Subject: small camera quadcopter for our own label

We make small plastic parts and circuit boards for other firms' gadgets, with our own presses, board line and assembly benches. We now want a finished product: a palm-sized camera quadcopter, sold ready to fly to beginners. Plan on 60,000 a year. We like work for our own lines, but how each thing is made and what is bought in is up to you. The aircraft may cost us US$ 20 to make, without handset and charger.

People will fly it indoors and in calm, dry gardens. Complete with its camera it should weigh 44 g. It should hover for 0.11 h (about six and a half minutes) on one charge, on no more than 11 W, and full throttle should lift at least 1.4 times its weight. Fully assembled, it has to drop into our retail tray, 170 x 170 mm and 80 mm deep.

It must work with two things we already sell: a charger for 3.7 V lithium batteries with a BT2.0 plug, and a 2.4 GHz handset, which should reach it at 40 m.

The camera may weigh 5 g. It records 1280 x 720 video on a microSD card, can be aimed by hand at least 15° up and 20° down, and comes off without tools.

Beginners drift into walls, so the blades must not touch a flat wall when that happens gently. The motors must stop if a propeller is blocked or the radio signal is lost. The pilot must be able to tell front from rear, also at dusk.

The battery is changed without tools. Propellers and motors will wear or break, and the owner should be able to replace them at home with one small screwdriver.

## Design

**Fifty grams on four small rotors**

The mass decides almost everything, so I start there. Motors, cell, boards and camera already take about 30 g, and 44 g leaves little for structure. My first full sum comes to 50.5 g with the camera and blade guards on. I size the rotors for that figure, because that is what they will have to lift: 12.6 gf each in hover.

The retail tray would allow propellers of about 80 mm. They need less power, but at equal thrust speed falls with the square of the diameter, to about 7,400 rpm, and the torque rises to about 1.0 mN m. A 7 mm brushed coreless motor is rated at 0.9, so each rotor would need a gear pair, a shaft and bearings. That is mass and money I do not have. At 45 mm the same motor turns faster, but at full throttle it gives only about 18 gf, and about 16 gf as the cell sags. That is 1.3 times the weight, where 1.4 is asked.

So the propellers are 56 mm, pressed straight onto the 1 mm motor shafts. Hover takes an estimated 0.72 mN m at 15,200 rpm, inside the rating. Full throttle takes 1.3 mN m at 20,500 rpm, above the rating, so it is for bursts; how long a motor bears that has to be measured, and the firmware must cap it there. It gives 20 to 23 gf a rotor, depending on how far the cell sags. The motor's own bushes carry the thrust. Neighbours turn opposite ways so that their torques cancel.

The cell follows from the 2.8 A I expect in hover: 2.8 A x 0.11 h = 0.308 Ah. A 300 mAh cell is too small even when run flat, so I take 350 mAh, 37 x 20 x 7 mm and 8.8 g. At 25 C it gives 8.7 A against 7 A at full throttle, and the BT2.0 plug carries 9 A.

**An X made of two thin skins**

The motors stand 61.5 mm from the middle on the diagonals, 87 mm apart along the sides, which leaves 31 mm between discs. Separate arms on a central pod would be easy to replace, but each needs a joint at the pod and another at the motor. I prefer two shells that meet on a level seam 45.5 mm above the floor. The lower one holds motors, board, legs and lights; the upper one is a cover.

Flight loads are tiny. One rotor pulls 0.23 N, and the weakest place is where the light's window opens the arm's underside, 27 mm from the motor. The two flanks left there have at least 2 x 0.72 x 5² / 6 = 6 mm³ of section modulus, so 6.2 N mm gives at most about 1 MPa, where polypropylene yields at 25 or more. Strength does not set the wall, so I make it as thin as I trust to mould: 0.72 mm in polypropylene, which flows well, is lighter than ABS and bends in a crash.

Each motor is pressed between four ribs, 0.09 mm tight on the diameter, down to a shoulder. The guard's collar also grips the can, and its screw goes down into the lower shell, so the motor cannot creep upward.

**What hangs under the belly**

The owner handles the cell and camera most, so both belong outside the shell. A cell inside the body would need a large opening in a thin skin and a wider waist. Side by side under the belly, cell tray and camera would be over 42 mm wide, more than the 37 mm waist. I stack them: flight board in the waist, battery tray screwed to the belly, camera under the tray. With the propellers' hubs as the highest point, the whole stands 69 mm high.

The bay is 21.2 mm wide and 8.35 mm high, so a swollen pouch still comes out. Foam at the rear presses the cell against a hinged door with a sprung latch. The plug sits outside on the left and is the only switch.

The camera hangs on four sprung hooks, with a foam pad that keeps it tight and damps it. Two pegs take side loads and let it on only with the lens ahead. Hooks and latch stay loaded for months, so tray and door are nylon; polypropylene would creep. A servo for the lens would cost money and grams. The lens head turns on two pivots instead and stays put by two O-rings, each 1 mm cord in a 0.8 mm gap. It goes 21° up and 24° down, and its finger lever stays at least 5.6 mm above the floor.

**Blades and walls**

A full ring round each propeller protects best but weighs most. I use an open bow of nylon on two struts, 31.2 mm from the motor axis against the blade's 28, which keeps a wall 3.9 mm from the blades. A bow level with its collar would lie about 13 mm below them, and a lean of 17° would use up the gap. So the whole bow stands at the height of the blade tips, on struts that slope up beneath the blades and clear them by 1.7 mm. At a lean of 45° the bow's upper edge still keeps the wall 2.4 mm away. At 0.65 g a guard it weighs no more than a low one.

By estimate a push of 2 N bends the bow in by the 2.4 mm between it and the blade. That takes up 0.5 x 2 x 2.4 = 2.4 mJ, and 50.5 g arriving at 0.3 m/s carries 2.3 mJ. Level, that is too close to call on an estimate. At a lean of 45° the rotors also push with about 0.5 N, which adds 1.2 mJ, and the bow would reach the blades.

**Making 60,000**

At this number moulding suits every plastic piece. Twelve moulds cover them all: guard, foot and light lens each serve four places from one mould, and the two propeller hands are each run in orange and black. The shells are drafted and their vents are formed between core and cavity, without slides. Tray, door and lens head do need slides. The propeller blades are 0.9 mm thick so that the mould fills to the tip.

The flight board, 30 mm square, has a controller, a motion sensor, the radio and four motor switches good for 5 A against 3.2 A at stall. It reads each motor's current. At full throttle a free rotor takes 1.65 A, so a mean of 2 A for 0.3 s means a blocked one. At part throttle a blocked motor can stay under 2 A, so the limit falls with the throttle: it is always 62% of what a blocked motor takes at that setting. A free one takes 52% at full throttle and, by sum, 44% in hover (0.88 A against 2.0 A). The aerial is 31 mm of wire, a quarter wave at 2.4 GHz. Each arm carries two motor leads and two light leads, with keyed plugs of different pitch so that they cannot be swapped. Four leads go to the camera, and a ribbon with a slack bow follows the lens.

Assembly runs upward from the lower shell: lenses and LEDs, motors, tray, board, plugs, then the cover with four screws from below, feet, guards and propellers. The camera is built aside and hung on last, before the cell. To change one motor the owner pulls all four propellers and guards, because the cover lies under them. That is slow, but one screwdriver does it.

**Where it stands against the brief**

- Mass 44 g: missed. It is 50.5 g complete; about 44 g without camera and guards.
- Hover 0.11 h: to be tested. It needs 88% of the cell's charge.
- 11 W: 10.4 W by sum (2.8 A x 3.7 V), to be tested.
- Thrust 1.4 times weight: 1.6 by estimate with a sagging cell, to be tested.
- Retail tray: met, 151 x 151 x 69 mm.
- Charger and BT2.0 plug: voltage and plug match; charging to be tested.
- Handset at 40 m: to be tested.
- Camera 5 g: about 4.5 g by estimate, to be weighed.
- 1280 x 720 on microSD: the lens module and card socket provide for it; recording to be tested.
- Aim: met, 21° up and 24° down. Removal without tools: met.
- Walls: not shown for a level touch at 0.3 m/s, and missed by estimate at a lean of 45° (3.5 mJ against 2.4). Bow and struts must become stiffer, with their spring worked out at the weakest point of the bow; then to be tested. A bow gives way at about 2 N, so it protects at a touch, not in a crash.
- Motor stop: the board can sense both cases. What free and blocked motors take at each throttle has to be measured for the limit in the firmware, and both stops tested.
- Front from rear: met by white lights and orange propellers in front, red and black behind; dusk to be tested.
- Battery without tools, repairs with one screwdriver: met.
- Dry use: suits it. Vents and motors are open, so rain is not allowed.
- US$ 20: not costed; bought parts, mouldings, boards and labour have to be added up before release. Direct drive, shared moulds and the hand-set lens serve it.

The model below doesn't reach 44 g, and it can't be released until the guards are stiffer and the buyer has answered: will 50.5 g do, plus whatever the stiffer guards add? For 44 g, a third of the 20 g outside motors, cell, boards and camera would have to go, and the skins are already as thin as I trust.

design.py (build123d, millimetres) builds the pieces and their assembly, and ends with product, the parts list, where each made piece names the folder of its shop programs. Its other words: bodies: what moves as one, the first standing still; joins: how the copies of a body hold; joints: a tree, each at 0 in the pose drawn; after: joints that move first; holds_by: the pair that keeps a setting, or hand, or load; stops: copies that meet at the end of a range; cables: drawn only; order: each copy with the way it comes from, and how far; show: about six seconds of the product at work; limbs: a latch, tab or flap that bends as part of its piece; yearly: how many are made in a year; spec: the ratings, loads, sizes and flows of such a product; drives: what moves each axis; tools: tool points with their payload; balances: it walks, flies, swims or balances. Part 1 of 2:

FILE: design.py
"""Palm-sized camera quadcopter. The nose points to +x; heights are from the soles of the feet."""
import functools
import math
from itertools import accumulate

from build123d import *


# ---- Airframe. In an arm's own axes x runs outward from the middle and y across.
ARMS = (45, 135, 225, 315)  # front left, rear left, rear right, front right
REACH = 61.5  # middle to motor axis
SEAM = 45.5  # where the two shells meet
WALL, SKIN = 0.8, 0.72  # of the small mouldings and the bosses, and of the two shells
BELLY_Z = 32.8  # flat on which the battery tray lies
DRAFT = math.tan(math.radians(0.6))
# Half an arm's rim, from the waist to the tip: x, y, and the x on the ridge at which its section starts
RIM = [(13.1, 13.1, 0), (16, 10.7, 1), (20, 8.8, 4.8), (25, 7.3, 13.5), (30, 6.4, 23.5), (36, 5.6, 33.5), (43, 5, 42.5),
       (49, 4.9, 49), (54, 5.7, 54), (58, 6.8, 57.5), (62, 7.3, 60), (66.3, 5.6, 61.6), (68.9, 0, 62.4)]
# Sections at every 10 mm of an arm: height from the seam, breadth of the top, fullness of the flank, lean at the seam,
# and by how much the inside's top is narrower, for an even wall
CROWN = dict(high=(18.3, 17.2, 14.4, 11.2, 8.3, 6.3, 5.7, 5.7), broad=(0.8, 0.8, 0.72, 0.72, 0.72, 0.72, 0.8, 0.85),
             full=(0.34, 0.34, 0.44, 0.62, 0.7, 0.7, 0.72, 0.72), lean=(9, 9, 7, 3, 3, 3, 4, 4), ease=(0.03, 0.03, 0.02, 0, 0, 0, 0, 0))
BELLY = dict(high=(15, 14.8, 13.5, 10.8, 7.9, 6, 10.5, 11), broad=(0.8, 0.8, 0.75, 0.68, 0.62, 0.6, 0.5, 0.5),
             full=(0.7, 0.7, 0.7, 0.65, 0.62, 0.6, 0.55, 0.55), lean=(4, 4, 4, 4, 4, 5, 19, 23), ease=(0,))
VENTS = [(33.9, 48.4, 52.8, 4.1), (36.1, 48.3, 52.1, 4), (38.3, 48.1, 51.4, 3.9), (40.5, 48, 50.8, 3.9)]  # x, sill, lintel, y at the upper end
VENT_W = 0.9
BELLY_VENTS, BELLY_VENT_Y = (5.7, 7.5, 9.3), (14.9, 17)
CUP = [(4.2, 22), (4.3, 27), (4.6, 33), (5.1, 38), (5.6, 42), (6, 44.6)]  # radius and height of a motor cup
CUP_Z, CUP_BLEND = 19.3, 4  # its bottom, and the radius with which it flows into the arm
LEG = [(2.2, 4.2, 0.8, 1.2), (9, 4.2, 1, 1.6), (19, 4, 1.4, 2), (32, 3.7, 1.9, 2.4), (44, 3.3, 2.8, 3.1)]  # z, x from the motor, half sizes
FOOT = [(0, 0.6, 0.9), (0.3, 1.05, 1.4), (0.9, 1.35, 1.7), (1.8, 1.5, 1.9), (3, 1.6, 2), (5, 1.65, 2.1), (7, 1.7, 2.2), (9, 1.75, 2.3)]  # z, half sizes
SEAT_Z, SEAT_T = 51.4, 1.5  # pad of the upper shell under each guard
RIB_T, RIB_TOP, RIB_GRIP = 0.7, 49.1, 0.045  # four ribs grip each motor
FOOT_GRIP = 0.12  # by which a foot is stretched on its leg, all round
EAR_X, EAR_Y = 23, (5.5, 6.9)  # ears that locate the upper shell
SHELL_SCREW_X, SHELL_SCREW_Z, BOSS_DEPTH = 29, 48, 7
GUARD_SCREW_X = -5.9  # from the motor axis

# ---- Tapping screws 1.4 and their bosses
SCREW_D, HEAD_D, HEAD_H = 1.4, 2.7, 1.15
PILOT_D, CLEAR_D, BOSS_D, WELL_D, WELL_FLOOR = 1.1, 1.6, 2.9, 3, 1
SHORT_SCREW, LONG_SCREW, PILOT_DEPTH = 5, 8, 4.8

# ---- Coreless motor 7 x 20 with a long shaft
MOTOR_D, MOTOR_L, MOTOR_Z = 7, 20, 60.5
SHAFT_D, SHAFT_OUT, NOSE_D = 1, 6.5, 2.5

# ---- Propeller
PROP_R, HUB_D, HUB_H, HUB_Z = 28, 4, 5.3, 63.2
HUB_BORE, HUB_FLATS = 1.04, 0.91  # three flats in the bore crush on the shaft, and the hub is not stretched
BLADE_Z, BLADE_TAIL, CAMBER = 2.6, 0.3, 0.06  # height of the blades, thickness of the trailing edge, camber by the chord
BLADE_T = 0.9  # at a third of the chord, so that the mould fills to the tip
BLADE = [(1.2, 2.6, 30, 1.2), (3, 3.3, 30, 1.1), (5, 4.6, 30, 1),
         *[(*row, BLADE_T) for row in ((7.5, 6, 28), (10, 7, 26), (13, 7.6, 23), (16, 7.6, 20), (19, 7.2, 18), (22, 6.4, 16), (24.5, 5.4, 14), (26.3, 4.2, 13),
                                       (27.4, 2.9, 12), (PROP_R, 1.2, 12))]]  # radius, chord, angle, thickness
AEROFOIL = [(0.04, 0.54), (0.16, 0.88), (0.36, 1), (0.64, 0.97), (0.84, 0.75)]  # shares of the chord from the nose, and of the thickness

# ---- Guard, from the underside of its collar
COLLAR_D, COLLAR_H, LUG_D, LUG_H = 8.8, 3.2, 3.2, 1.5
MOTOR_HOLE = MOTOR_D - 0.07  # the collar is pressed on the can, and its screw holds the motor down on its shoulder
BOW_R, BOW_Z, STRUT_ANGLE, STRUT_T, STRUT_H = 31.2, 13.2, 30, (2.7, 1.4), (2.9, 1.9)  # a strut is largest at the collar, and passes under the blades
BOW = [*((angle, BOW_Z, 3.4, 1.5) for angle in (0, 8, 16, 24, 31, 37, 43, 47)),
       (50, BOW_Z, 2.8, 1.3), (53, BOW_Z, 1.6, 0.9)]  # angle, middle, height, thickness
BEAD_D, BEAD_H = 1.9, 2.4

# ---- Light under each arm
LENS_X, LENS_Z, LENS_SLOPE = 42.5, 38.9, 12
LENS_L, LENS_W, LENS_DEPTH, LENS_RIM, LENS_CONE = 16.6, 5.2, 2.4, 1.3, 0.15
LED_D, LED_X, LED_Z, LED_LEAD = 3, -4, 2.7, 4  # from the middle of the lens
LED_HOLD = (41, 0, 1.2, 42.95)  # a post of the upper shell keeps LED and lens down: x, y, diameter, tip

# ---- Flight board
BOARD_W, BOARD_T, BOARD_Z, BOARD_R = 30, 0.8, 38.6, 2
BOARD_SCREWS, BOARD_REST_X = [(0, -10.2), (0, 8.2)], 13.2  # a screw beside each outside socket, and a rest under each arm's pair
ARM_SOCKET_X, ARM_SOCKET_H, ARM_PLUG_DEPTH, ARM_PLUG_GRIP = 14.6, 4, 3, 1.6  # two sockets in each corner, in the arm's axes
MOTOR_SOCKET, LIGHT_SOCKET = (-2.4, 1.5), (2.6, 1)  # y and pitch: neither plug fits the other's socket
AERIAL_PAD = (-13.4, 0)
AERIAL_D, AERIAL_L, AERIAL_RISE, AERIAL_BEND = 0.6, 31, 9, 10  # a quarter wave at 2.4 GHz
SOCKET_Y, SOCKET_SIZE, PLUG_PITCH = -13.8, (6.8, 3.2, 4.7), 1.25  # four-pole camera socket, 1.25 mm pitch
PLUG_SIZE, PLUG_FLANGE, PLUG_Z = (5.4, 2.2, 4.6), (7, 3.2, 1.2), BELLY_Z - 1.3
POWER_Y, POWER_SIZE, POWER_PITCH = 15.8, (6, 5.5, 3.1), 2  # mouth of the BT2.0 battery socket under the board's left edge
POWER_DEPTH, POWER_GRIP, POWER_SILL_Y = 3.5, 9, 14.2  # the plug's nose and finger grip, and where its window in the shell begins
CONTACT_GRIP = 0.03  # by which plugs and card are tight in their sockets

# ---- Battery tray, door and cell
TRAY_X, TRAY_W, TRAY_Z = (-19.8, 17.8), 22.5, 23
TRAY_WALL = 0.65  # tray and door are nylon, since hooks and latch stand under load for good
FLOOR_Z = TRAY_Z + TRAY_WALL
FLOOR_VENT = (-2.8, 7.1, 12.6, 4.2)  # two openings let air to the cell: x, y, length, width
REAR_BRIDGE_X, FRONT_BRIDGE_X, MOUTH_LEAD = -16.2, 11.3, 0.25  # the bridges clear a cell of 7.5 that has swollen by a tenth
STRAPS, STRAP_W, TRAY_SCREW_Y = (-12, 7), 3.6, 12.2
STRAP_RIB = (1.2, 0.4, 16.5)  # down the middle of each strap: width, height, lower end
HOOK, HOOK_H, HOOK_RAMP, LEDGE_Z = 1, 2.2, 0.3, 11.7  # barbs under the camera tub, which a fingernail lifts
HOOK_T = (1, 1.7)  # at the barb and under the tray
SEATS_X, SEAT_GAP, PEG_D, PEG_DEPTH = (STRAPS[0], 4), 0.2, 2.2, 1.8  # pegs on two seats locate the camera, and only with its lens ahead
CAMERA_PAD, PAD_R = (8, 8, 3), 1  # self-adhesive foam presses the camera onto the barbs and damps it
HINGE, HINGE_PIN, KNUCKLE_R, TONGUE_W, DOOR_OPEN = (26, 22.2), (1, 14), 1.3, 10, 150  # pin and opening angle
TONGUE_Z, APRON_X, APRON_W, PIN_RIDGE = 22.5, 23.8, 13.4, (0.055, 5)  # the tongue's underside and broad root, height and length of the pin's ridges
STOP_LUG = (22.2, 23.6, 19.65)  # the open door bears on it: from x, to x, underside
DOOR = [(18, 22.6, 24.2, 32), (20.5, 22.4, 24.2, 31.9), (23, 21.7, 24.2, 31.8), (26.5, 19.2, 24.2, 31.5), (29.3, 16, 24.6, 31.1), (31.2, 12.4, 25.6, 30.5),
        (32.2, 8.6, 26.8, 29.8)]  # x, width, bottom, top
CELL_STOP_Z, DOOR_RIB_X = 28.4, 27.8  # the door's rear wall bears on the cell's body, above its tab; a rib stands in its nose
DOOR_HEEL = (29.9, 23.2)  # the rib's heel meets the stop lug while the nose is still clear of the lens head: front end, underside
LATCH_X, LATCH_W, LATCH_T, LATCH_Z = (15.6, 28), (4, 7.4), (1.1, 1.6), BELLY_Z + 0.4  # at the tip and at the root
BARB, CATCH_H, CATCH_W, LATCH_LIFT, LIP_X = 1, 0.3, 12, 7, 19.1  # a fingernail lifts the latch by its lip
CELL, CELL_TAB = (37, 20, 7), (4.5, 18, 3)  # 702035 with its protection board
CELL_X = DOOR[0][0] + CELL_TAB[0] - CELL[0]
BATTERY_PAD = (6, 12, 6)  # self-adhesive foam on the rear wall presses the cell against the door, and takes up 1 mm of its length either way
SUPPLY_D, SUPPLY_X, SUPPLY_NOTCH = 1.6, (19.4, 21.2), (23, 27.6)  # 22 AWG silicone leads leave the tab's left side, under a notch of the door

# ---- Camera
CASE_X, CASE_W, CASE_Z, CASE_SPLIT, CASE_R = (-18.3, 11.8), 20, (9.7, 20.8), 14, 0.9
CASE_SCREWS, CASE_PINS, CASE_PIN_D = [(9, -6.7), (9, 6.7)], [(-16.3, -8), (-16.3, 8)], 1.2
CASE_RIBS, LEAD_NOTCH = (-7, 5.2), (-2.4, 3.6, 3.2)
CAMERA_BOARD_X, CAMERA_BOARD_W = (-17.2, 10.7), 16.6
CAMERA_BOARD_NOTCHES = [(-14.5, 6.3), (6.5, 4.8)]  # inner corners of the rear and the front pair
CAMERA_PADS = [(x, -7.35) for x in (-1.8, -0.7, 0.4, 1.5)]  # beside the ribbon's socket
FLEX_X, FLEX_SOCKET, FLEX_PITCH = 0.8, (3, 13.6, 1), 0.5  # rear end, size and pitch of the ribbon's socket, 24 ways
FLEX_TAIL = 2.5  # the ribbon's stiff end, 12.5 wide, stands so far out of the socket; only its neck, 6 wide, passes between the lid's screws
STATUS_LIGHT, STATUS_D = (-12, -5.9), 1.5  # the recording light shines through the floor
CARD, CARD_SOCKET, CARD_SOCKET_X = (15, 11, 0.7), (14, 13.1, 1.3), -16.7  # microSD
CARD_TABS, CARD_TAB = (3.6, 12), (1.4, 0.6, 0.15)  # four solder tabs of the socket's shell, from its mouth
PIVOT_X, PIVOT_D, CHEEK_Y, CHEEK_R, TILT = 17.8, 2, (6.1, 7.4), 2.6, (-21, 24)  # the tilt, up and down
EYE_BOSS = (3.4, 0.3)  # a raised ring round each pivot
EYE_D, RING_CORD = PIVOT_D + 0.2, 1  # an O-ring on each pivot, squeezed between head and cheek, keeps the tilt
HEAD_X, HEAD_W, LENS_AXIS, MODULE_X = (-3.8, 1.2), 10.6, 2.2, 0.2  # from the pivot
MODULE, BARREL_D, BARREL_L, BEZEL_D, BEZEL_X = (4, 8, 8), 5.1, 1.9, 7.2, 2.5

UP = (Align.CENTER, Align.CENTER, Align.MIN)
DOWN = (Align.CENTER, Align.CENTER, Align.MAX)


def on_arms():
    return Locations([Rot(0, 0, a) for a in ARMS])


def block(x0, x1, y0, y1, z0, z1):
    return Solid.make_box(abs(x1 - x0), abs(y1 - y0), abs(z1 - z0), Plane((min(x0, x1), min(y0, y1), min(z0, z1))))


def drafted(x0, x1, y0, y1, small, large, r=0.0, draft=DRAFT):
    """A block that has these sizes at the height large, and narrows by the draft toward the height small."""
    faces = []
    for z, less in ((small, 2 * draft * abs(large - small)), (large, 0)):
        with BuildSketch(Plane(((x0 + x1) / 2, (y0 + y1) / 2, z))) as section:
            Rectangle(abs(x1 - x0) - less, abs(y1 - y0) - less)
            if r:
                fillet(section.vertices(), r)
        faces.append(section.sketch.face().outer_wire())
    return Solid.make_loft(faces, ruled=True)


def post(x, y, d, tip, root):
    """A drafted post or core pin, d across at its tip."""
    return Solid.make_cone(d / 2, d / 2 + DRAFT * abs(root - tip), abs(root - tip), Plane((x, y, tip), z_dir=(0, 0, root - tip)))


def oval(plane, w, h, full, lean=0.03):
    """A full oval on a plane, parted along its x axis and leaning in from there."""
    quarters = [[(i * w / 2, 0), (i * (w - lean * h * full) / 2, j * h * full / 2), (i * w * full / 2, j * h / 2), (0, j * h / 2)][::i * j]
                for i, j in ((1, 1), (-1, 1), (-1, -1), (1, -1))]
    return Wire([Edge.make_bezier(*(plane.from_local_coords(p) for p in q)) for q in quarters])


def ellipses(rows):
    """A solid through level ellipses: z, x of the centre, half sizes."""
    return Solid.make_loft([Wire([Edge.make_ellipse(b, a, Plane((x, 0, z), x_dir=(0, 1, 0)))]) for z, x, a, b in rows])


def table(values, x):
    """A smooth curve through values that lie 10 mm apart."""
    k, t = divmod(x / 10, 1)
    a, b, c, d = (values[min(abs(int(k) + i), len(values) - 1)] for i in (-1, 0, 1, 2))
    return b + t * (c - a + t * (2 * a - 5 * b + 4 * c - d + t * (3 * (b - c) + d - a))) / 2


@functools.cache
def x_body(side, wall=0.0):
    """The X above (1) or below (-1) the seam: one flank lofted from ridge to rim, mirrored and turned. With wall: the room in it."""
    form = CROWN if side > 0 else BELLY
    run = [0, *accumulate(math.dist(a[:2], b[:2]) for a, b in zip(RIM, RIM[1:]))]
    rim = Edge.make_spline([Vector(p) for p in RIM], [Vector(0.7, -0.7, 0.1), Vector(0, -1, 0.08)], parameters=run, scale=False)
    sections = []
    for k in range(41):
        along = k / 40 - 0.1 * math.sin(k * math.pi / 20)
        (x, y, start), way = rim.position_at(along), rim.tangent_at(along)
        inward = Vector(way.Y, -way.X).normalized()
        broad, full, lean = table(form["broad"], x), table(form["full"], x), math.tan(math.radians(table(form["lean"], x)))
        fall = table(form["high"], start + 0.5) - table(form["high"], abs(start - 0.5))
        high = table(form["high"], start) - wall * math.hypot(1, fall)
        ridge, edge = Vector(start, 0, SEAM + side * high), Vector(x, y, SEAM) + inward * wall * math.hypot(1, lean)
        out = Vector(edge.X - ridge.X, edge.Y) * (broad - wall * table(form["ease"], x))
        flank = (inward * lean + Vector(0, 0, side)) * high * full
        sections.append(Wire([Edge.make_bezier(ridge, ridge + out + Vector(0, 0, side * fall * out.X), edge + flank, edge)]))
    flank = Shell.make_loft(sections).face()
    faces = [f.rotate(Axis.Z, a) for f in (flank, flank.mirror(Plane.XZ)) for a in ARMS]
    outline = Wire([e for f in faces for e in f.edges() if abs((e @ 0.5).Z - SEAM) < 1e-4])
    return Solid(Shell([*faces, Face(outline)]))


def keyhole():
    """The outline of a guard's collar with its screw lug."""
    with BuildSketch() as outline:
        Circle(COLLAR_D / 2)
        with Locations((GUARD_SCREW_X / 2, 0)):
            SlotCenterToCenter(-GUARD_SCREW_X, LUG_D)
    return outline.sketch


def vent_slots():
    """The eight slots of one arm."""
    return [drafted(x - VENT_W / 2 - 0.05, x + VENT_W / 2 + 0.05, s * y, s * 8, sill, sill + 8, draft=1.5 * DRAFT) for x, sill, _, y in VENTS for s in (-1, 1)]


def vent_mouths():
    """What the core's steel opens behind each slot, so that its upper end keeps the whole wall."""
    return [drafted(x - VENT_W / 2 + 0.08, x + VENT_W / 2 - 0.08, s * 2.4, s * (y + 0.3), top, sill + 0.3) for x, sill, top, y in VENTS for s in (-1, 1)]


def make_upper_shell():
    boss_z, hold = SHELL_SCREW_Z + WELL_FLOOR, post(*LED_HOLD, SEAM + 10)
    with BuildPart() as room:
        add(x_body(1, SKIN))
        with on_arms():
            add([post(SHELL_SCREW_X, 0, BOSS_D - 0.2, boss_z, SEAM + 14), hold], mode=Mode.SUBTRACT)
    with BuildPart() as shell:
        add(x_body(1))
        add(room.part, mode=Mode.SUBTRACT)
        with on_arms():
            add(hold.split(Plane.XY.offset(SEAM), Keep.BOTTOM))
        with BuildSketch(Plane.XY.offset(SEAT_Z)):
            with PolarLocations(REACH, 4, ARMS[0]):
                add(keyhole())
        extrude(amount=-SEAT_T)
        with on_arms():
            add([post(REACH, 0, MOTOR_D + 0.4, SEAT_Z + 0.5, SEAM), post(REACH + GUARD_SCREW_X, 0, CLEAR_D + 0.2, SEAT_Z + 0.5, SEAM),
                 post(SHELL_SCREW_X, 0, PILOT_D - 0.05, boss_z + BOSS_DEPTH, SHELL_SCREW_Z)], mode=Mode.SUBTRACT)
            add(vent_slots(), mode=Mode.SUBTRACT)
            add(vent_mouths(), mode=Mode.SUBTRACT)
    return shell.part


def cup(wall=0.0):
    """A motor cup on its arm. With wall: the room in it."""
    side = [(r - wall, z) for r, z in CUP]
    side[-1] = (side[-1][0], side[-1][1] + wall / 2)
    floor, flat = CUP_Z + wall, 1.6
    with BuildPart() as solid:
        with BuildSketch(Plane.XZ):
            with BuildLine():
                Polyline(side[-1], (0, side[-1][1]), (0, floor), (flat, floor))
                TangentArc((flat, floor), side[0], tangent=(1, 0))
                Spline(side)
            make_face()
        revolve()
    return solid.part.moved(Pos(REACH, 0, 0))


def motor_ribs():
    """Four ribs with a shoulder for the motor's rear rim and a lead-in on top."""
    grip, stop = MOTOR_D / 2 - RIB_GRIP, MOTOR_Z - MOTOR_L
    with BuildPart() as ribs:
        with BuildSketch(Plane.XZ):
            Polygon((2.75, CUP_Z), (8, CUP_Z), (8, SEAM - 0.4), (5.9, SEAM - 0.4), (5, RIB_TOP), (grip + 0.4, RIB_TOP), (grip, RIB_TOP - 0.7),
                    (grip, stop), (3, stop), align=None)
        revolve()
        with BuildPart(mode=Mode.INTERSECT):
            with Locations(Rot(0, 0, 45), Rot(0, 0, 135)):
                add(drafted(-9, 9, -RIB_T / 2 - 0.3, RIB_T / 2 + 0.3, RIB_TOP + 1, CUP_Z - 1))
    return [rib.moved(Pos(REACH, 0, 0)) for rib in ribs.solids()]


def ears():
    """Two ribs in an arm, whose tips stand inside the upper shell."""
    (inner, outer), top = EAR_Y, SEAM + 1.5
    with BuildPart() as pair:
        with BuildSketch(Plane.YZ.offset(EAR_X)):
            Polygon((inner - 0.2, BELLY_Z), (9, BELLY_Z), (9, SEAM - 0.4), (outer, SEAM - 0.4), (outer - 0.5, top), (inner, top), align=None)
            mirror(about=Plane.YZ)
        extrude(amount=1, both=True)
        add(drafted(EAR_X - 0.5, EAR_X + 0.5, -10, 10, top + 1, BELLY_Z - 1), mode=Mode.INTERSECT)
    return pair.solids()


def slanted(shape, stretch=1.0):
    """Stretches a shape along the arm and shears it to the slope of the arm's underside."""
    return shape.transform_geometry(Matrix([[stretch, 0, 0, 0], [0, 1, 0, 0], [stretch * math.tan(math.radians(LENS_SLOPE)), 0, 1, 0]]))


def lens_blister(wall=0.0):
    """The outside of a light lens. With wall: the room in it."""
    r, over = LENS_W / 2 - wall, wall / 2
    with BuildPart() as blister:
        with BuildSketch(Plane.XZ):
            with BuildLine():
                Bezier((0, wall - LENS_DEPTH), (0.55 * r, wall - LENS_DEPTH), (r - LENS_CONE, 0.55 * (wall - LENS_DEPTH)), (r, 0))
                Polyline((r, 0), (r + LENS_CONE, LENS_RIM + over), (0, LENS_RIM + over), (0, wall - LENS_DEPTH))
            make_face()
        revolve()
    return slanted(blister.part, (LENS_L / 2 - 1.5 * wall) / r)


def lens_window():
    """The tapered seat of a lens."""
    with BuildPart() as seat:
        with Locations((0, 0, -2 * LENS_RIM)):
            Cone(LENS_W / 2 - 2 * LENS_CONE + 0.02, LENS_W / 2 + 1.5 * LENS_CONE + 0.02, 3.5 * LENS_RIM, align=UP)
    return slanted(seat.part, LENS_L / LENS_W).moved(Pos(LENS_X, 0, LENS_Z))


def socket_shaft(more, z0, z1):
    """The shaft in the belly for the camera's socket, wider by more."""
    w, d = SOCKET_SIZE[0] / 2 + 0.2 + more, SOCKET_SIZE[1] / 2 + 0.2 + more
    return drafted(-w, w, SOCKET_Y - d, SOCKET_Y + d, z0, z1, 0.3 + more / 2)


TRAY_SCREWS = [(x, s * TRAY_SCREW_Y) for x in STRAPS for s in (-1, 1)]


def belly_vents():
    return [block(i * x - VENT_W / 2, i * x + VENT_W / 2, j * BELLY_VENT_Y[0], j * BELLY_VENT_Y[1], BELLY_Z - 1, SEAM - 4)
            for x in BELLY_VENTS for i in (-1, 1) for j in (-1, 1)]


def power_window():
    """The way through the left waist for the battery plug, open below."""
    half = POWER_SIZE[0] / 2 + 0.5
    return drafted(-half, half, POWER_SILL_Y, POWER_Y + 5, BOARD_Z + 0.4, BELLY_Z - 1, 0.5)


def lower_hollow(wall):
    """The X below the seam with its cups and the socket's shaft, less a wall."""
    with BuildPart() as hollow:
        add(x_body(-1, wall))
        with on_arms():
            add(cup(wall))
        fillet(hollow.edges(Select.NEW).filter_by(lambda e: (e @ 0.5).Z < SEAM - 3 and e.length > MOTOR_D * 2), CUP_BLEND + wall)
        add(block(-30, 30, -30, 30, CUP_Z, BELLY_Z + wall), mode=Mode.SUBTRACT)
        add(socket_shaft(WALL - wall, BELLY_Z + wall, SEAM - 3 + wall))
        add([post(x, y, WELL_D + 2 * (WALL - wall), BELLY_Z + wall, BELLY_Z + 5 + wall) for x, y in TRAY_SCREWS])
    return hollow.part


def make_lower_shell():
    arm_fittings = [*motor_ribs(), *ears(), post(REACH + GUARD_SCREW_X, 0, BOSS_D - 0.1, SEAT_Z - SEAT_T, BELLY_Z),
                    post(SHELL_SCREW_X, 0, WELL_D + 2 * WALL, SHELL_SCREW_Z + WELL_FLOOR, BELLY_Z)]
    with BuildPart() as room:
        add(lower_hollow(SKIN))
        with on_arms():
            add([*arm_fittings, post(BOARD_REST_X, 0, 2 * WALL, BOARD_Z, BELLY_Z)], mode=Mode.SUBTRACT)
        add([post(x, y, BOSS_D, BOARD_Z, BELLY_Z) for x, y in BOARD_SCREWS], mode=Mode.SUBTRACT)
    with BuildPart() as shell:
        add(lower_hollow(0))
        with on_arms():
            add(ellipses([(z, REACH + x, a, b) for z, x, a, b in LEG]))
        add(room.part, mode=Mode.SUBTRACT)
        with on_arms():
            add([fitting.split(Plane.XY.offset(SEAM)) for fitting in arm_fittings])
            add([lens_window(), post(REACH + GUARD_SCREW_X, 0, PILOT_D, SEAT_Z + LUG_H - LONG_SCREW - 0.7, SEAT_Z),
                 post(SHELL_SCREW_X, 0, WELL_D, SHELL_SCREW_Z, BELLY_Z)], mode=Mode.SUBTRACT)
            add(post(SHELL_SCREW_X, 0, CLEAR_D, SHELL_SCREW_Z + 2, SHELL_SCREW_Z - 1), mode=Mode.SUBTRACT)
        add([post(x, y, PILOT_D, BOARD_Z - PILOT_DEPTH, BOARD_Z + 1) for x, y in BOARD_SCREWS], mode=Mode.SUBTRACT)
        add([post(x, y, CLEAR_D, BELLY_Z - 1, BOARD_Z) for x, y in TRAY_SCREWS], mode=Mode.SUBTRACT)
        add([socket_shaft(-0.1, BELLY_Z - 1, BELLY_Z + 2), power_window(), *belly_vents()], mode=Mode.SUBTRACT)
    return shell.part


LED_IN_LENS = Pos(LED_X, 0, LED_Z + LED_X * math.tan(math.radians(LENS_SLOPE))) * Rot(0, 90 - LENS_SLOPE, 0) * Rot(0, 0, 90)


def make_light_lens():
    with BuildPart() as lens:
        add(lens_blister())
        with BuildPart(mode=Mode.SUBTRACT):
            add(lens_blister(WALL))
            add(drafted(-2, -1.1, -3, 3, LED_Z, -LENS_DEPTH), mode=Mode.SUBTRACT)
        add(drafted(-1.95, -1.15, -2.3, 2.3, LED_Z - 0.6, 0.4))  # cradle for the LED
        with Locations(LED_IN_LENS):
            Cylinder(LED_D / 2 + 0.03, 5, align=UP, mode=Mode.SUBTRACT)
    return lens.part


def make_foot():
    with BuildPart() as foot:
        add(ellipses([(z, 0, a, b) for z, a, b in FOOT]))
        add(ellipses([(z, x - LEG[0][1], a - FOOT_GRIP, b - FOOT_GRIP) for z, x, a, b in LEG]), mode=Mode.SUBTRACT)
    return foot.part


def bow_points():
    """The middle line of a guard's bow from tip to tip, with its height and its thickness along x."""
    rows = [(-a, *rest) for a, *rest in BOW[:0:-1]] + BOW
    return [(Vector(BOW_R, 0, z).rotate(Axis.Z, a), h, t / math.cos(math.radians(a))) for a, z, h, t in rows]


def make_guard():
    with BuildPart() as guard:
        extrude(keyhole(), LUG_H)
        Cylinder(COLLAR_D / 2, COLLAR_H, align=UP)
        add(Solid.make_loft([oval(Plane.XZ.shift_origin((p.X, 0, p.Z)).offset(-p.Y), t, h, 0.85) for p, h, t in bow_points()]))
        ends = [Plane((r, 0, z), x_dir=(0, 1, 0), z_dir=(1, 0, 0)) for r, z in ((MOTOR_D / 2, COLLAR_H / 2), (BOW_R, BOW_Z - 0.65))]
        with Locations(Rot(0, 0, -STRUT_ANGLE), Rot(0, 0, STRUT_ANGLE)):
            add(Solid.make_loft([oval(end, t, h, 0.85) for end, t, h in zip(ends, STRUT_T, STRUT_H)]))
        with BuildPart(mode=Mode.PRIVATE) as bead:
            with BuildSketch(Plane.XZ):
                Ellipse(BEAD_D / 2, BEAD_H / 2)
                split(bisect_by=Plane.YZ)
            revolve()
        for tip, _, _ in (bow_points()[0], bow_points()[-1]):
            with Locations(tip):
                add(bead.part)
        with Locations((0, 0, COLLAR_H)):
            Hole(MOTOR_HOLE / 2, COLLAR_H)
        Cone(MOTOR_HOLE / 2 + 0.25, MOTOR_HOLE / 2, 0.4, align=UP, mode=Mode.SUBTRACT)  # lead-in
        with Locations((GUARD_SCREW_X, 0, LUG_H)):
            Hole(CLEAR_D / 2, LUG_H)
    return guard.part


def camber_point(r, chord, angle, hand, u):
    """A point of a blade's camber line, from the nose (u = 0) to the trailing edge (1). hand: 1 anticlockwise from above, -1 clockwise."""
    ahead, pitch = chord * (0.5 - u), math.radians(angle)
    return Vector(r, hand * ahead * math.cos(pitch), BLADE_Z + ahead * math.sin(pitch) + 4 * CAMBER * chord * u * (1 - u))


def aerofoil(r, chord, angle, thick, hand):
    """A blade's section: a round nose, thickest at a third of the chord, and a fine trailing edge."""
    side = [*((u, share * thick) for u, share in AEROFOIL), (1, BLADE_TAIL)]
    rows = [*((u, -t) for u, t in side[::-1]), (0, 0), *side]
    points = [camber_point(r, chord, angle, hand, u) + Vector(0, 0, t / 2 / math.cos(math.radians(angle))) for u, t in rows]
    return Wire([Edge.make_spline(points, parameters=[math.copysign(math.sqrt(u), t) for u, t in rows]), Edge.make_line(points[-1], points[0])])


def propeller(hand):
    sections = [aerofoil(*row, hand) for row in BLADE]
    with BuildPart() as prop:
        with BuildSketch(Plane.XZ) as hub:
            Polygon((0, 0), (HUB_D / 2 - 0.05, 0), (HUB_D / 2, BLADE_Z), (HUB_D / 2 - 0.05, HUB_H), (0, HUB_H), align=None)
            fillet(hub.vertices().filter_by(lambda v: v.X > 1 and abs(v.Y - BLADE_Z) > 1), 0.4)
        revolve()
        with PolarLocations(0, 2):
            add(Solid.make_loft(sections))
        with BuildSketch():
            Circle(HUB_BORE / 2)
            RegularPolygon(HUB_FLATS / 2, 3, major_radius=False, mode=Mode.INTERSECT)
        extrude(amount=MOTOR_Z + SHAFT_OUT - HUB_Z, mode=Mode.SUBTRACT)
        Cone(HUB_BORE / 2 + 0.3, HUB_FLATS / 2 - 0.05, 0.4, align=UP, mode=Mode.SUBTRACT)  # lead-in
    return prop.part


def make_propeller_cw():
    return propeller(-1)


def make_propeller_ccw():
    return propeller(1)


BAY_Y = TRAY_W / 2 - TRAY_WALL
HOOK_Y, HOOK_Z, BARB_Y = CASE_W / 2 + 0.1, LEDGE_Z + 0.03, CASE_W / 2 - HOOK
CATCH_X = LATCH_X[0] + 1  # the face of the latch's barb


def hook_window(x, side):
    """The way of the steel that forms a hook's inner face, from above the floor."""
    with BuildPart() as way:
        with BuildSketch(Plane.YZ.offset(x)):
            Polygon(*[(side * y, z) for y, z in ((8.1, HOOK_Z - HOOK_RAMP), (BARB_Y, HOOK_Z - HOOK_RAMP), (HOOK_Y, HOOK_Z),
                                                 (BAY_Y - 0.15, FLOOR_Z + 0.2), (7.8, FLOOR_Z + 0.2))], align=None)
        extrude(amount=STRAP_W / 2 + 0.2, both=True)
    return way.part


def strap(x, side):
    """A ribbed screw column on the tray's side that runs down into a sprung hook for the camera."""
    tip, (thin, thick), (rib_w, rib_h, rib_z) = HOOK_Z - HOOK_H, HOOK_T, STRAP_RIB
    back = [(TRAY_SCREW_Y + 1.6, BELLY_Z), (TRAY_SCREW_Y + 1.4, BELLY_Z - 5), (BAY_Y - 0.2 + thick, TRAY_Z - 1)]
    with BuildPart() as rib:
        with BuildSketch(Plane.YZ.offset(x)):
            Polygon(*[(side * y, z) for y, z in (*((y + rib_h, z) for y, z in back), (HOOK_Y + thin + 0.2, rib_z), (BAY_Y + 0.6, BELLY_Z))], align=None)
        extrude(amount=rib_w, both=True)
        add(drafted(x - rib_w / 2, x + rib_w / 2, -20, 20, tip, BELLY_Z + 1), mode=Mode.INTERSECT)
    with BuildPart() as bar:
        with BuildSketch(Plane.YZ.offset(x)):
            Polygon(*[(side * y, z) for y, z in ((BAY_Y + 0.2, BELLY_Z), *back, (HOOK_Y + thin - 0.1, tip), (HOOK_Y + 0.2, tip), (BARB_Y, HOOK_Z - HOOK_RAMP - 0.3),
                                                 (BARB_Y, HOOK_Z - HOOK_RAMP), (HOOK_Y, HOOK_Z), (BAY_Y - 0.15, FLOOR_Z), (BAY_Y + 0.2, FLOOR_Z))], align=None)
        extrude(amount=STRAP_W, both=True)
        add(drafted(x - STRAP_W / 2, x + STRAP_W / 2, -20, 20, tip - 1, BELLY_Z + 1), mode=Mode.INTERSECT)
        add(rib.part)
    return bar.part


def peg(x):
    """A peg for the camera, with a lead-in."""
    with BuildPart() as pin:
        add(post(x, 0, PEG_D, CASE_Z[1] - PEG_DEPTH, TRAY_Z))
        chamfer(pin.edges().group_by(Axis.Z)[0], 0.5)
    return pin.part


def tray_floor_window():
    """The way of the steel that forms the rear bridge, from below. It lies behind the longest cell."""
    return drafted(TRAY_X[0] + TRAY_WALL + 0.1, REAR_BRIDGE_X + 0.3, -BAY_Y + 0.1, BAY_Y - 0.1, BELLY_Z - TRAY_WALL, TRAY_Z - 1)


def mouth_flare():
    """The lead-in for the cell, on the side walls and under the bridge."""
    with BuildPart() as flare:
        for x, more in ((TRAY_X[1] - 1, -0.2), (TRAY_X[1], MOUTH_LEAD - 0.05)):
            with BuildSketch(Plane((x, 0, FLOOR_Z), x_dir=(0, 1, 0), z_dir=(1, 0, 0))):
                Rectangle(2 * (BAY_Y + more), BELLY_Z - WALL - FLOOR_Z + more, align=(Align.CENTER, Align.MIN))
        loft()
    return flare.part


def make_battery_tray():
    (hx, hz), half = HINGE, TONGUE_W / 2
    with BuildPart() as tray:
        add(drafted(*TRAY_X, -TRAY_W / 2, TRAY_W / 2, TRAY_Z, BELLY_Z, 0.3))
        with BuildPart(mode=Mode.SUBTRACT):
            add(drafted(REAR_BRIDGE_X, TRAY_X[1] + 2, -BAY_Y, BAY_Y, FLOOR_Z, BELLY_Z))
            add(block(FRONT_BRIDGE_X, TRAY_X[1] + 2, -TRAY_W, TRAY_W, BELLY_Z - WALL, BELLY_Z), mode=Mode.SUBTRACT)
        add([tray_floor_window(), mouth_flare(), *(hook_window(x, s) for x in STRAPS for s in (-1, 1))], mode=Mode.SUBTRACT)
        with BuildSketch(Plane.XY.offset(TRAY_Z)):
            with Locations([(FLOOR_VENT[0], s * FLOOR_VENT[1]) for s in (-1, 1)]):
                SlotOverall(*FLOOR_VENT[2:])
        extrude(amount=TRAY_WALL, mode=Mode.SUBTRACT)
        add([strap(x, s) for x in STRAPS for s in (-1, 1)])
        add([drafted(x - TRAY_WALL / 2, x + TRAY_WALL / 2, -7, 7, CASE_Z[1] + SEAT_GAP, TRAY_Z) for x in SEATS_X])
        add([peg(x) for x in SEATS_X])
        add(block(SEATS_X[1], APRON_X, -APRON_W / 2, APRON_W / 2, TONGUE_Z, FLOOR_Z))  # the tongue runs back under the floor to a seat
        with BuildSketch(Plane.XZ):  # its tip, with the door's knuckle
            Polygon((APRON_X, TONGUE_Z), (hx + 0.6, TONGUE_Z), (hx + 0.6, FLOOR_Z), (APRON_X, FLOOR_Z), align=None)
            with Locations(HINGE):
                Circle(KNUCKLE_R)
        extrude(amount=half, both=True)
        with Locations(Location((FRONT_BRIDGE_X, 0, FLOOR_Z), (0, math.degrees(DRAFT), 0))):  # the mouth's floor falls by the draft
            Box(20, 2 * BAY_Y - 0.2, 1, align=(Align.MIN, Align.CENTER, Align.MIN), mode=Mode.SUBTRACT)
        add(drafted(*STOP_LUG[:2], -half + 2, half - 2, STOP_LUG[2], TRAY_Z, 0.5))
        with Locations(Location((hx, 0, hz), (90, 0, 0))):
            Cylinder(HINGE_PIN[0] / 2 + 0.01, TONGUE_W, mode=Mode.SUBTRACT)
        add(block(CATCH_X + 0.05, TRAY_X[1], -CATCH_W / 2, CATCH_W / 2, BELLY_Z - 0.1, BELLY_Z + CATCH_H))  # the latch's catch, and its notch
        add(block(LATCH_X[0] - 1, CATCH_X + 0.05, -LATCH_W[0] / 2 - 0.5, LATCH_W[0] / 2 + 0.5, BELLY_Z - WALL, BELLY_Z), mode=Mode.SUBTRACT)
        add([post(x, y, PILOT_D, BELLY_Z - PILOT_DEPTH, BELLY_Z + 1) for x, y in TRAY_SCREWS], mode=Mode.SUBTRACT)
    return tray.part


def door_body(wall=0.0):
    """The hood over the nose of the battery bay, before its lower edge is cut. With wall: the room in it, open below."""
    sections, foot = [], HINGE[1] - KNUCKLE_R - 1 - wall
    for k, (x, w, _, top) in enumerate(DOOR):
        steep = (k / (len(DOOR) - 1)) ** 3
        x, y, z = x - wall * steep, w / 2 - wall * (1.05 + 0.5 * k / (len(DOOR) - 1)), top - wall
        sides = [Edge.make_bezier((x, s * (y + 0.15), foot), (x, s * y, z - 0.5), (x, s * y, z - 0.4), (x, s * y * 0.95, z - 0.15), (x, 0, z)) for s in (-1, 1)]
        sections.append(Wire([*sides, Edge.make_line(sides[0] @ 0, sides[1] @ 0)]))
    return Solid.make_loft(sections)


def under_door():
    """All that lies below the hood's lower edge."""
    with BuildPart() as below:
        with BuildSketch(Plane.XZ):
            with BuildLine():
                edge = Spline([(x, z) for x, _, z, _ in DOOR[3:]], tangents=((1, 0), (1, 1.5)))
                Polyline(edge @ 1, edge @ 1 + (1, 1.5), (DOOR[-1][0] + 1, 0), (0, 0), (0, DOOR[0][2]), edge @ 0)
            make_face()
        extrude(amount=TRAY_W, both=True)
    return below.part


def door_knuckles():
    """Two ribs from the hood's roof down to the hinge pin."""
    with BuildPart() as pair:
        with BuildSketch(Plane.XZ):
            with Locations(HINGE):
                Circle(KNUCKLE_R)
                Rectangle(2 * KNUCKLE_R, DOOR[3][3] - HINGE[1] - 0.45, align=(Align.CENTER, Align.MIN))
        extrude(amount=TRAY_W, both=True)
        add([drafted(HINGE[0] - KNUCKLE_R - 0.05, HINGE[0] + KNUCKLE_R + 0.05, s * (TONGUE_W / 2 + 0.1), s * (HINGE_PIN[1] / 2 - 0.3), HINGE[1] - 2, DOOR[3][3])
             for s in (-1, 1)], mode=Mode.INTERSECT)
    return pair.solids()


def door_rib():
    return drafted(DOOR_RIB_X, DOOR[-1][0], -WALL / 2 - 0.1, WALL / 2 + 0.1, HINGE[1] - 4, BELLY_Z)


def door_heel():
    """The foot of the rib, below the hood's edge."""
    x, z = DOOR_HEEL
    with BuildPart() as heel:
        with BuildSketch(Plane.XZ):
            Polygon((DOOR_RIB_X, z), (x, z), (x + 1, CELL_STOP_Z - 2), (DOOR_RIB_X, CELL_STOP_Z - 2), align=None)
        extrude(amount=WALL, both=True)
        add(door_rib(), mode=Mode.INTERSECT)
    return heel.part


def latch():
    """A spring arm that tapers to its barb, with a lip on top."""
    (tip, root), (narrow, wide), (thin, thick) = LATCH_X, LATCH_W, (LATCH_Z + t for t in LATCH_T)
    lip, barb, foot = thick + 0.8, BELLY_Z + CATCH_H - BARB, DOOR[4][3] - 0.6
    with BuildPart() as spring:
        with BuildSketch(Plane.XZ):
            Polygon((tip, LATCH_Z), (tip + 0.7, barb), (CATCH_X, barb), (CATCH_X, LATCH_Z), (root - 0.4, LATCH_Z), (root, LATCH_Z - 0.4),
                    (root, foot), (root + 2.2, foot), (root + 1.4, thick), (LIP_X + 1.2, thin + 0.2), (LIP_X + 1.2, lip), (LIP_X + 2.6, lip),
                    (LIP_X + 2.6, lip + 0.9), (LIP_X, lip + 0.9), (LIP_X, thin + 0.1), (tip + 0.7, thin), align=None)
        extrude(amount=wide, both=True)
        with BuildSketch(Plane.XY.offset(LATCH_Z)):
            Polygon((tip, -narrow / 2), (root + 2.2, -wide / 2), (root + 2.2, wide / 2), (tip, narrow / 2), align=None)
        extrude(amount=5, both=True, mode=Mode.INTERSECT)
    return spring.part


def make_battery_door():
    (hx, hz), rear = HINGE, DOOR[0][0]
    with BuildPart() as room:
        add(door_body(TRAY_WALL))
        add(drafted(rear - 1, rear + WALL + 0.15, -TRAY_W, TRAY_W, CELL_STOP_Z, BELLY_Z), mode=Mode.SUBTRACT)
        add(door_rib(), mode=Mode.SUBTRACT)
    with BuildPart() as door:
        add(door_body())
        add(drafted(rear, 2 * DOOR[-1][0], -TRAY_W, TRAY_W, hz, DOOR[0][3] + 0.1), mode=Mode.INTERSECT)  # draft on the rear face
        add(latch())
        add([room.part, under_door()], mode=Mode.SUBTRACT)
        add([*door_knuckles(), door_heel()])
        add(drafted(rear - 2, SUPPLY_NOTCH[0], CELL_TAB[1] / 2, TRAY_W, SUPPLY_NOTCH[1], hz), mode=Mode.SUBTRACT)
        with Locations(Location((hx, 0, hz), (90, 0, 0))):
            Cylinder(HINGE_PIN[0] / 2 + 0.1, HINGE_PIN[1], mode=Mode.SUBTRACT)
    return door.part


def foam_pad(length, width, thickness):
    with BuildPart() as pad:
        with BuildSketch():
            RectangleRounded(length, width, PAD_R)
        extrude(amount=thickness)
    return pad.part


def make_battery_pad():
    return foam_pad(*BATTERY_PAD)


def make_camera_pad():
    return foam_pad(*CAMERA_PAD)


def case_body(z, wall=0.0):
    """The camera's case from its split to the height z. With wall: the room in it."""
    corner = CASE_R - 0.75 * wall
    with BuildPart() as body:
        add(drafted(CASE_X[0] + wall, CASE_X[1] - wall, wall - CASE_W / 2, CASE_W / 2 - wall, z + math.copysign(wall, CASE_SPLIT - z), CASE_SPLIT, corner))
        fillet(body.edges().group_by(Axis.Z)[0 if z < CASE_SPLIT else -1], (corner + 0.2) / 2)
    return body.part


def cheeks(outline):
    """Two cheeks at the nose, with their half of the lens head's eyes."""
    with BuildPart() as pair:
        with BuildSketch(Plane.XZ):
            with Locations((PIVOT_X, CASE_SPLIT)):
                Circle(CHEEK_R)
            Polygon(*outline, align=None)
            split(bisect_by=Plane.XZ.offset(-CASE_SPLIT), keep=Keep.BOTTOM if outline[-1][1] > CASE_SPLIT else Keep.TOP)
            with Locations((PIVOT_X, CASE_SPLIT)):
                Circle(EYE_D / 2, mode=Mode.SUBTRACT)
        extrude(amount=CASE_W, both=True)
        far = CASE_SPLIT + math.copysign(8, outline[-1][1] - CASE_SPLIT)
        add([drafted(0, 30, s * CHEEK_Y[0], s * CHEEK_Y[1], far, CASE_SPLIT) for s in (-1, 1)], mode=Mode.INTERSECT)
        with BuildPart():
            with BuildSketch(Plane.XZ):
                with Locations((PIVOT_X, CASE_SPLIT)):
                    Circle(EYE_BOSS[0] / 2)
                    Circle(EYE_D / 2, mode=Mode.SUBTRACT)
            extrude(amount=CASE_W, both=True)
            add([block(0, 30, s * (CHEEK_Y[1] - 0.2), s * (CHEEK_Y[1] + EYE_BOSS[1]), far, CASE_SPLIT) for s in (-1, 1)], mode=Mode.INTERSECT)
    return pair.solids()


def case_corner(x, y, size, tip, root):
    """A block in a corner of the case, round a screw or a pin."""
    i, j = math.copysign(1, x), math.copysign(1, y)
    return drafted(x - i * size, x + i * 6, y - j * size, y + j * 6, tip, root, size - 0.2)


def case_ribs(tip, root):
    """Ribs that trap the camera board's edges."""
    return [drafted(x - WALL / 2, x + WALL / 2, s * (CAMERA_BOARD_W / 2 - 0.8), s * CASE_W, tip, root) for x in CASE_RIBS for s in (-1, 1)]


def hook_ways(inner, outer, more):
    return [drafted(x - STRAP_W / 2 - 0.2 - more, x + STRAP_W / 2 + 0.2 + more, s * (BARB_Y - 0.15 - more), s * CASE_W, inner, outer) for x in STRAPS for s in (-1, 1)]


def hook_recesses(more=0.0):
    """The rebates in the camera tub's sides, in which the hooks catch."""
    return hook_ways(LEDGE_Z + more, CASE_Z[0] - 0.5, more)


def hook_channels(more=0.0):
    """The channels in the camera lid's sides, along which the barbs pass."""
    return hook_ways(CASE_SPLIT - 0.5, CASE_Z[1] + 0.5, more)


def make_camera_tub():
    floor = CASE_Z[0] + WALL
    with BuildPart() as tub:
        add(case_body(CASE_Z[0]))
        with BuildPart(mode=Mode.SUBTRACT):
            add(case_body(CASE_Z[0], WALL))
            add(hook_recesses(WALL), mode=Mode.SUBTRACT)
            add([case_corner(x, y, BOSS_D / 2 + 0.1, CASE_SPLIT + 1, floor) for x, y in CASE_SCREWS], mode=Mode.SUBTRACT)
            add([case_corner(x, y, CASE_PIN_D + 0.2, CASE_SPLIT + 1, floor) for x, y in CASE_PINS], mode=Mode.SUBTRACT)
            add(case_ribs(CASE_SPLIT - BOARD_T, floor), mode=Mode.SUBTRACT)
        add(cheeks([(PIVOT_X, CASE_SPLIT), (CASE_X[1] - 0.4, CASE_SPLIT), (CASE_X[1] - 0.4, CASE_SPLIT - CHEEK_R - 0.2), (PIVOT_X, CASE_SPLIT - CHEEK_R)]))
        add(hook_recesses(), mode=Mode.SUBTRACT)
        add([post(x, y, PILOT_D, CASE_Z[0] - 1, CASE_SPLIT + 1) for x, y in CASE_SCREWS], mode=Mode.SUBTRACT)
        with Locations([(x, y, CASE_SPLIT) for x, y in CASE_PINS]):
            Hole(CASE_PIN_D / 2 + 0.08, 3)
        with Locations((*STATUS_LIGHT, floor)):
            Hole(STATUS_D / 2, WALL)
    return tub.part


def lid_notches(out=0.5):
    """Ways through the lid's rim for the card, the four leads and the lens module's ribbon."""
    return [block(CASE_X[0] - out, CASE_X[0] + 1.2, -CARD[1] / 2 - 0.3, CARD[1] / 2 + 0.3, CASE_SPLIT - 1, CASE_SPLIT + CARD_SOCKET[2] + 0.4),
            block(*LEAD_NOTCH[:2], -CASE_W / 2 - out, 1.2 - CASE_W / 2, CASE_SPLIT - 1, CASE_SPLIT + LEAD_NOTCH[2]),
            block(CASE_X[1] - 1.2, CASE_X[1] + out, -3.6, 3.6, CASE_SPLIT - 1, CASE_SPLIT + 2.6)]


def make_camera_lid():
    roof = CASE_Z[1] - WALL
    with BuildPart() as lid:
        add(case_body(CASE_Z[1]))
        with BuildPart(mode=Mode.SUBTRACT):
            add(case_body(CASE_Z[1], WALL))
            add(hook_channels(WALL), mode=Mode.SUBTRACT)
            add([case_corner(x, y, WELL_D / 2 + WALL, CASE_SPLIT - 1, roof) for x, y in CASE_SCREWS], mode=Mode.SUBTRACT)
            add([case_corner(x, y, CASE_PIN_D - 0.2, CASE_SPLIT - 1, roof) for x, y in CASE_PINS], mode=Mode.SUBTRACT)
            add(case_ribs(CASE_SPLIT, roof), mode=Mode.SUBTRACT)
        add(cheeks([(CASE_X[1] - 0.4, CASE_SPLIT), (PIVOT_X, CASE_SPLIT), (PIVOT_X + 1.4, CASE_SPLIT + 2.1), (CASE_X[1] - 0.4, CASE_Z[1] - 0.1)]))
        with Locations([(x, y, CASE_SPLIT) for x, y in CASE_PINS]):
            Cylinder(CASE_PIN_D / 2, 2.2, align=DOWN)
        chamfer(lid.edges().group_by(Axis.Z)[0], 0.2)
        add([post(x, y, WELL_D, CASE_SPLIT + WELL_FLOOR, CASE_Z[1] + 1) for x, y in CASE_SCREWS], mode=Mode.SUBTRACT)
        add([post(x, y, CLEAR_D, CASE_SPLIT - 1, CASE_SPLIT + 2) for x, y in CASE_SCREWS], mode=Mode.SUBTRACT)
        add([*lid_notches(), *hook_channels()], mode=Mode.SUBTRACT)
        with BuildSketch(Plane.XY.offset(CASE_Z[1])):  # a slot and a hole for the tray's pegs
            with Locations((SEATS_X[0], 0)):
                SlotOverall(PEG_D + 0.55, PEG_D + 0.15)
            with Locations((SEATS_X[1], 0)):
                Circle(PEG_D / 2 + 0.075)
        extrude(amount=-WALL, mode=Mode.SUBTRACT)
    return lid.part


def module_pocket():
    """Room for the lens module, from behind the head."""
    with BuildPart() as pocket:
        with BuildSketch(Plane.YZ.offset(MODULE_X)):
            with Locations((0, LENS_AXIS)):
                Rectangle(MODULE[1] + 0.2, MODULE[2] + 0.2)
        extrude(amount=-MODULE[0] - 0.5, taper=-0.6)
        with Locations(Location((0, 0, LENS_AXIS), (0, 90, 0))):
            Cylinder(BARREL_D / 2 + 0.1, BEZEL_X, align=UP)
    return pocket.part

def make_lens_head():
    half = MODULE[2] / 2 + 1.15
    with BuildPart() as head:
        with BuildSketch(Plane.XZ):
            with Locations((sum(HEAD_X) / 2, LENS_AXIS)):
                RectangleRounded(HEAD_X[1] - HEAD_X[0], 2 * half, 0.4)
        extrude(amount=HEAD_W / 2, both=True, taper=0.6)
        with BuildSketch(Plane.XZ):  # finger lever, whose heel is the lower stop
            Polygon((HEAD_X[0] + 0.5, LENS_AXIS - half + 0.3), (-4.8, -4), (-1.4, -8.2), (-0.8, -7.8), (-0.6, LENS_AXIS - half + 0.3), align=None)
        extrude(amount=1, both=True)
        with Locations(Location((0, 0, LENS_AXIS), (0, 90, 0))):
            Cylinder(BEZEL_D / 2, BEZEL_X, align=UP)
        Cylinder(PIVOT_D / 2, 2 * CHEEK_Y[1], rotation=(90, 0, 0))
        add(module_pocket(), mode=Mode.SUBTRACT)
    return head.part


def make_flight_board():
    with BuildPart() as board:
        with BuildSketch():
            RectangleRounded(BOARD_W, BOARD_W, BOARD_R)
            with Locations(BOARD_SCREWS):
                Circle(CLEAR_D / 2, mode=Mode.SUBTRACT)
        extrude(amount=BOARD_T)
    return board.part


def make_camera_board():
    (x0, x1), w, ((rx, ry), (fx, fy)) = CAMERA_BOARD_X, CAMERA_BOARD_W / 2, CAMERA_BOARD_NOTCHES
    side = [(x0, ry), (rx, ry), (rx, w), (fx, w), (fx, fy), (x1, fy)]
    with BuildPart() as board:
        with BuildSketch() as outline:
            Polygon(*[(x, -y) for x, y in side], *side[::-1], align=None)
            fillet(outline.vertices(), 0.6)
        extrude(amount=BOARD_T)
    return board.part


# ---- Bought pieces
def make_motor_can():
    with BuildPart() as can:
        Cylinder(MOTOR_D / 2, MOTOR_L, align=DOWN)
        fillet(can.edges().group_by(Axis.Z)[-1], 0.4)
        Cylinder(NOSE_D / 2, 0.5, align=UP)
        with Locations((0, 0, -MOTOR_L)):
            Cylinder(MOTOR_D / 2 - 0.5, 0.8, mode=Mode.SUBTRACT)  # the brush cap lies inside the rolled rim
        with PolarLocations(MOTOR_D * 0.3, 3, 90):
            Hole(0.35, 0.6)
        with Locations((0, 0, 0.5)):
            Hole(SHAFT_D / 2 + 0.03, MOTOR_L - 1.5)
    return can.part


def make_motor_shaft():
    with BuildPart() as shaft:
        with Locations((0, 0, SHAFT_OUT)):
            Cylinder(SHAFT_D / 2, SHAFT_OUT + MOTOR_L - 3, align=DOWN)
        chamfer(shaft.edges().group_by(Axis.Z)[-1], 0.1)
    return shaft.part


def tapping_screw(length):
    with BuildPart() as screw:
        with BuildSketch(Plane.XZ):
            Polygon((0, -length), (0.15, -length), (SCREW_D / 2, 1.1 - length), (SCREW_D / 2, 0), (HEAD_D / 2, 0), (HEAD_D / 2, 0.65), (0.95, HEAD_H),
                    (0, HEAD_H), align=None)
        revolve()
        with Locations((0, 0, HEAD_H)):
            Box(1.5, 0.35, 1.2, mode=Mode.SUBTRACT)
            Box(0.35, 1.5, 1.2, mode=Mode.SUBTRACT)
    return screw.part


def make_screw():
    return tapping_screw(SHORT_SCREW)


def make_guard_screw():
    return tapping_screw(LONG_SCREW)


def make_hinge_pin():
    with BuildPart() as pin:
        Cylinder(HINGE_PIN[0] / 2, HINGE_PIN[1], align=UP)
        chamfer(pin.edges().filter_by(GeomType.CIRCLE), 0.1)
        with Locations((0, 0, HINGE_PIN[1] / 2)):
            with PolarLocations(HINGE_PIN[0] / 2, 3):
                Box(2 * PIN_RIDGE[0], 0.2, PIN_RIDGE[1])
    return pin.part


def make_friction_ring():
    with BuildPart() as ring:
        Torus((PIVOT_D + RING_CORD) / 2, RING_CORD / 2)
    return ring.part


def make_aerial():
    with BuildPart() as aerial:
        with BuildLine(Plane.YZ) as way:
            rise = Line((0, 0), (0, AERIAL_RISE))
            bend = CenterArc((-AERIAL_BEND, AERIAL_RISE), AERIAL_BEND, 0, 90)
            PolarLine((-AERIAL_BEND, AERIAL_RISE + AERIAL_BEND), AERIAL_L - rise.length - bend.length, 180)
        with BuildSketch():
            Circle(AERIAL_D / 2)
        sweep(path=way.line)
    return aerial.part


def make_led():
    with BuildPart() as led:
        Cylinder(1.9, 1, align=UP)
        Cylinder(LED_D / 2, 5.16, align=UP)
        fillet(led.edges().group_by(Axis.Z)[-1], 1.4)
        with GridLocations(2.5, 1, 2, 1):
            Box(0.5, 0.5, LED_LEAD, align=DOWN)
    return led.part


def make_cell():
    with BuildPart() as cell:
        add(block(0, CELL[0] - CELL_TAB[0], -CELL[1] / 2, CELL[1] / 2, 0, CELL[2]))
        fillet(cell.edges().filter_by(Axis.X), 1.8)
        fillet(cell.faces().sort_by(Axis.X)[0].edges(), 0.8)
        add(block(CELL[0] - CELL_TAB[0], CELL[0], -CELL_TAB[1] / 2, CELL_TAB[1] / 2, 0.3, 0.3 + CELL_TAB[2]))  # tabs and protection board under tape
    return cell.part


def keyed(w, h):
    """The outline of a plug's nose: two bevelled corners let it in one way only."""
    with BuildSketch() as nose:
        Rectangle(w, h)
        chamfer(nose.vertices().group_by(Axis.Y)[0], 0.5)
    return nose.sketch


def make_power_socket():
    w, length, h = POWER_SIZE
    with BuildPart() as socket:
        add(block(-w / 2, w / 2, -length, 0, -h, 0))
        with BuildSketch(Plane.XZ):
            with Locations((0, -h / 2)):
                add(keyed(w - 1.2, h - 1.2))
        extrude(amount=POWER_DEPTH, mode=Mode.SUBTRACT)
    return socket.part


def make_power_plug():
    w, _, h = POWER_SIZE
    with BuildPart() as plug:
        add(block(-w / 2, w / 2, 0, POWER_GRIP, -h, 0))
        add([block(-w / 2 - 0.4, w / 2 + 0.4, POWER_GRIP - y - 0.8, POWER_GRIP - y, -h, 0) for y in (0, 1.6, 3.2)])  # finger ridges
        with BuildSketch(Plane.XZ):
            with Locations((0, -h / 2)):
                add(keyed(w - 1.2 + CONTACT_GRIP, h - 1.2))
        extrude(amount=POWER_DEPTH)
    return plug.part


def arm_socket(pitch):
    """An upright two-pole socket on the board."""
    with BuildPart() as socket:
        Box(pitch + 2, pitch + 3, ARM_SOCKET_H, align=UP)
        with BuildSketch(Plane.XY.offset(ARM_SOCKET_H)):
            add(keyed(pitch + 2, pitch + 1), rotation=90)
        extrude(amount=-ARM_PLUG_DEPTH, mode=Mode.SUBTRACT)
    return socket.part


def arm_plug(pitch):
    with BuildPart() as plug:
        Box(pitch + 1.4, pitch + 3, ARM_PLUG_GRIP, align=UP)
        with BuildSketch():
            add(keyed(pitch + 2 + CONTACT_GRIP, pitch + 1), rotation=90)
        extrude(amount=-ARM_PLUG_DEPTH)
    return plug.part


def make_motor_socket():
    return arm_socket(MOTOR_SOCKET[1])


def make_motor_plug():
    return arm_plug(MOTOR_SOCKET[1])


def make_light_socket():
    return arm_socket(LIGHT_SOCKET[1])


def make_light_plug():
    return arm_plug(LIGHT_SOCKET[1])


def make_camera_socket():
    with BuildPart() as socket:
        Box(*SOCKET_SIZE, align=DOWN)
        with BuildSketch(Plane.XY.offset(PLUG_Z + PLUG_FLANGE[2] - BOARD_Z)):
            add(keyed(PLUG_SIZE[0], PLUG_SIZE[1] - CONTACT_GRIP))
        extrude(amount=PLUG_SIZE[2], mode=Mode.SUBTRACT)
    return socket.part


def make_camera_plug():
    with BuildPart() as plug:
        Box(*PLUG_FLANGE, align=UP)
        with BuildSketch(Plane.XY.offset(PLUG_FLANGE[2])):
            add(keyed(*PLUG_SIZE[:2]))
        extrude(amount=PLUG_SIZE[2])
    return plug.part


def make_lens_module():
    with BuildPart() as module:
        Box(*MODULE, align=(Align.MAX, Align.CENTER, Align.CENTER))
        Cylinder(BARREL_D / 2, BARREL_L, rotation=(0, 90, 0), align=UP)
        with Locations(Location((BARREL_L, 0, 0), (0, 90, 0))):
            Cone(0.7, 1.8, 0.6, align=DOWN, mode=Mode.SUBTRACT)
    return module.part


def make_card_socket():
    with BuildPart() as socket:
        Box(*CARD_SOCKET, align=(Align.MIN, Align.CENTER, Align.MIN))
        add(block(0, CARD_SOCKET[0] - 0.5, -CARD[1] / 2, CARD[1] / 2, 0.4, 0.4 + CARD[2] - CONTACT_GRIP), mode=Mode.SUBTRACT)
        with Locations([(x, s * (CARD_SOCKET[1] + CARD_TAB[1]) / 2) for x in CARD_TABS for s in (-1, 1)]):
            Box(*CARD_TAB, align=UP)
    return socket.part


def make_ribbon_socket():
    length, w, h = FLEX_SOCKET
    with BuildPart() as socket:
        Box(*FLEX_SOCKET, align=(Align.MIN, Align.CENTER, Align.MIN))
        add(block(1, length, 0.5 - w / 2, w / 2 - 0.5, 0.3, h - 0.35), mode=Mode.SUBTRACT)
    return socket.part


def make_card():
    with BuildPart() as card:
        Box(*CARD, align=(Align.MAX, Align.CENTER, Align.MIN))
        fillet(card.edges().filter_by(Axis.Z), 0.8)
        add(block(-CARD[0], 1.2 - CARD[0], 0.8 - CARD[1] / 2, CARD[1] / 2 - 0.8, 0, 1))  # finger ridge
    return card.part


# ---- Places
def arm(k, x=0.0, y=0.0, z=0.0):
    """A place in the axes of arm k."""
    return Rot(0, 0, ARMS[k]) * Pos(x, y, z)


ALL = range(4)
LENS_PLACES = [arm(k, LENS_X, 0, LENS_Z) for k in ALL]
PIVOT = Pos(PIVOT_X, 0, CASE_SPLIT)
BOARD_TOP = BOARD_Z + BOARD_T

if __name__ == "__main__":
    can, shaft, guard, foot, lens, led = make_motor_can(), make_motor_shaft(), make_guard(), make_foot(), make_light_lens(), make_led()
    cw, ccw, screw, guard_screw, ring = make_propeller_cw(), make_propeller_ccw(), make_screw(), make_guard_screw(), make_friction_ring()
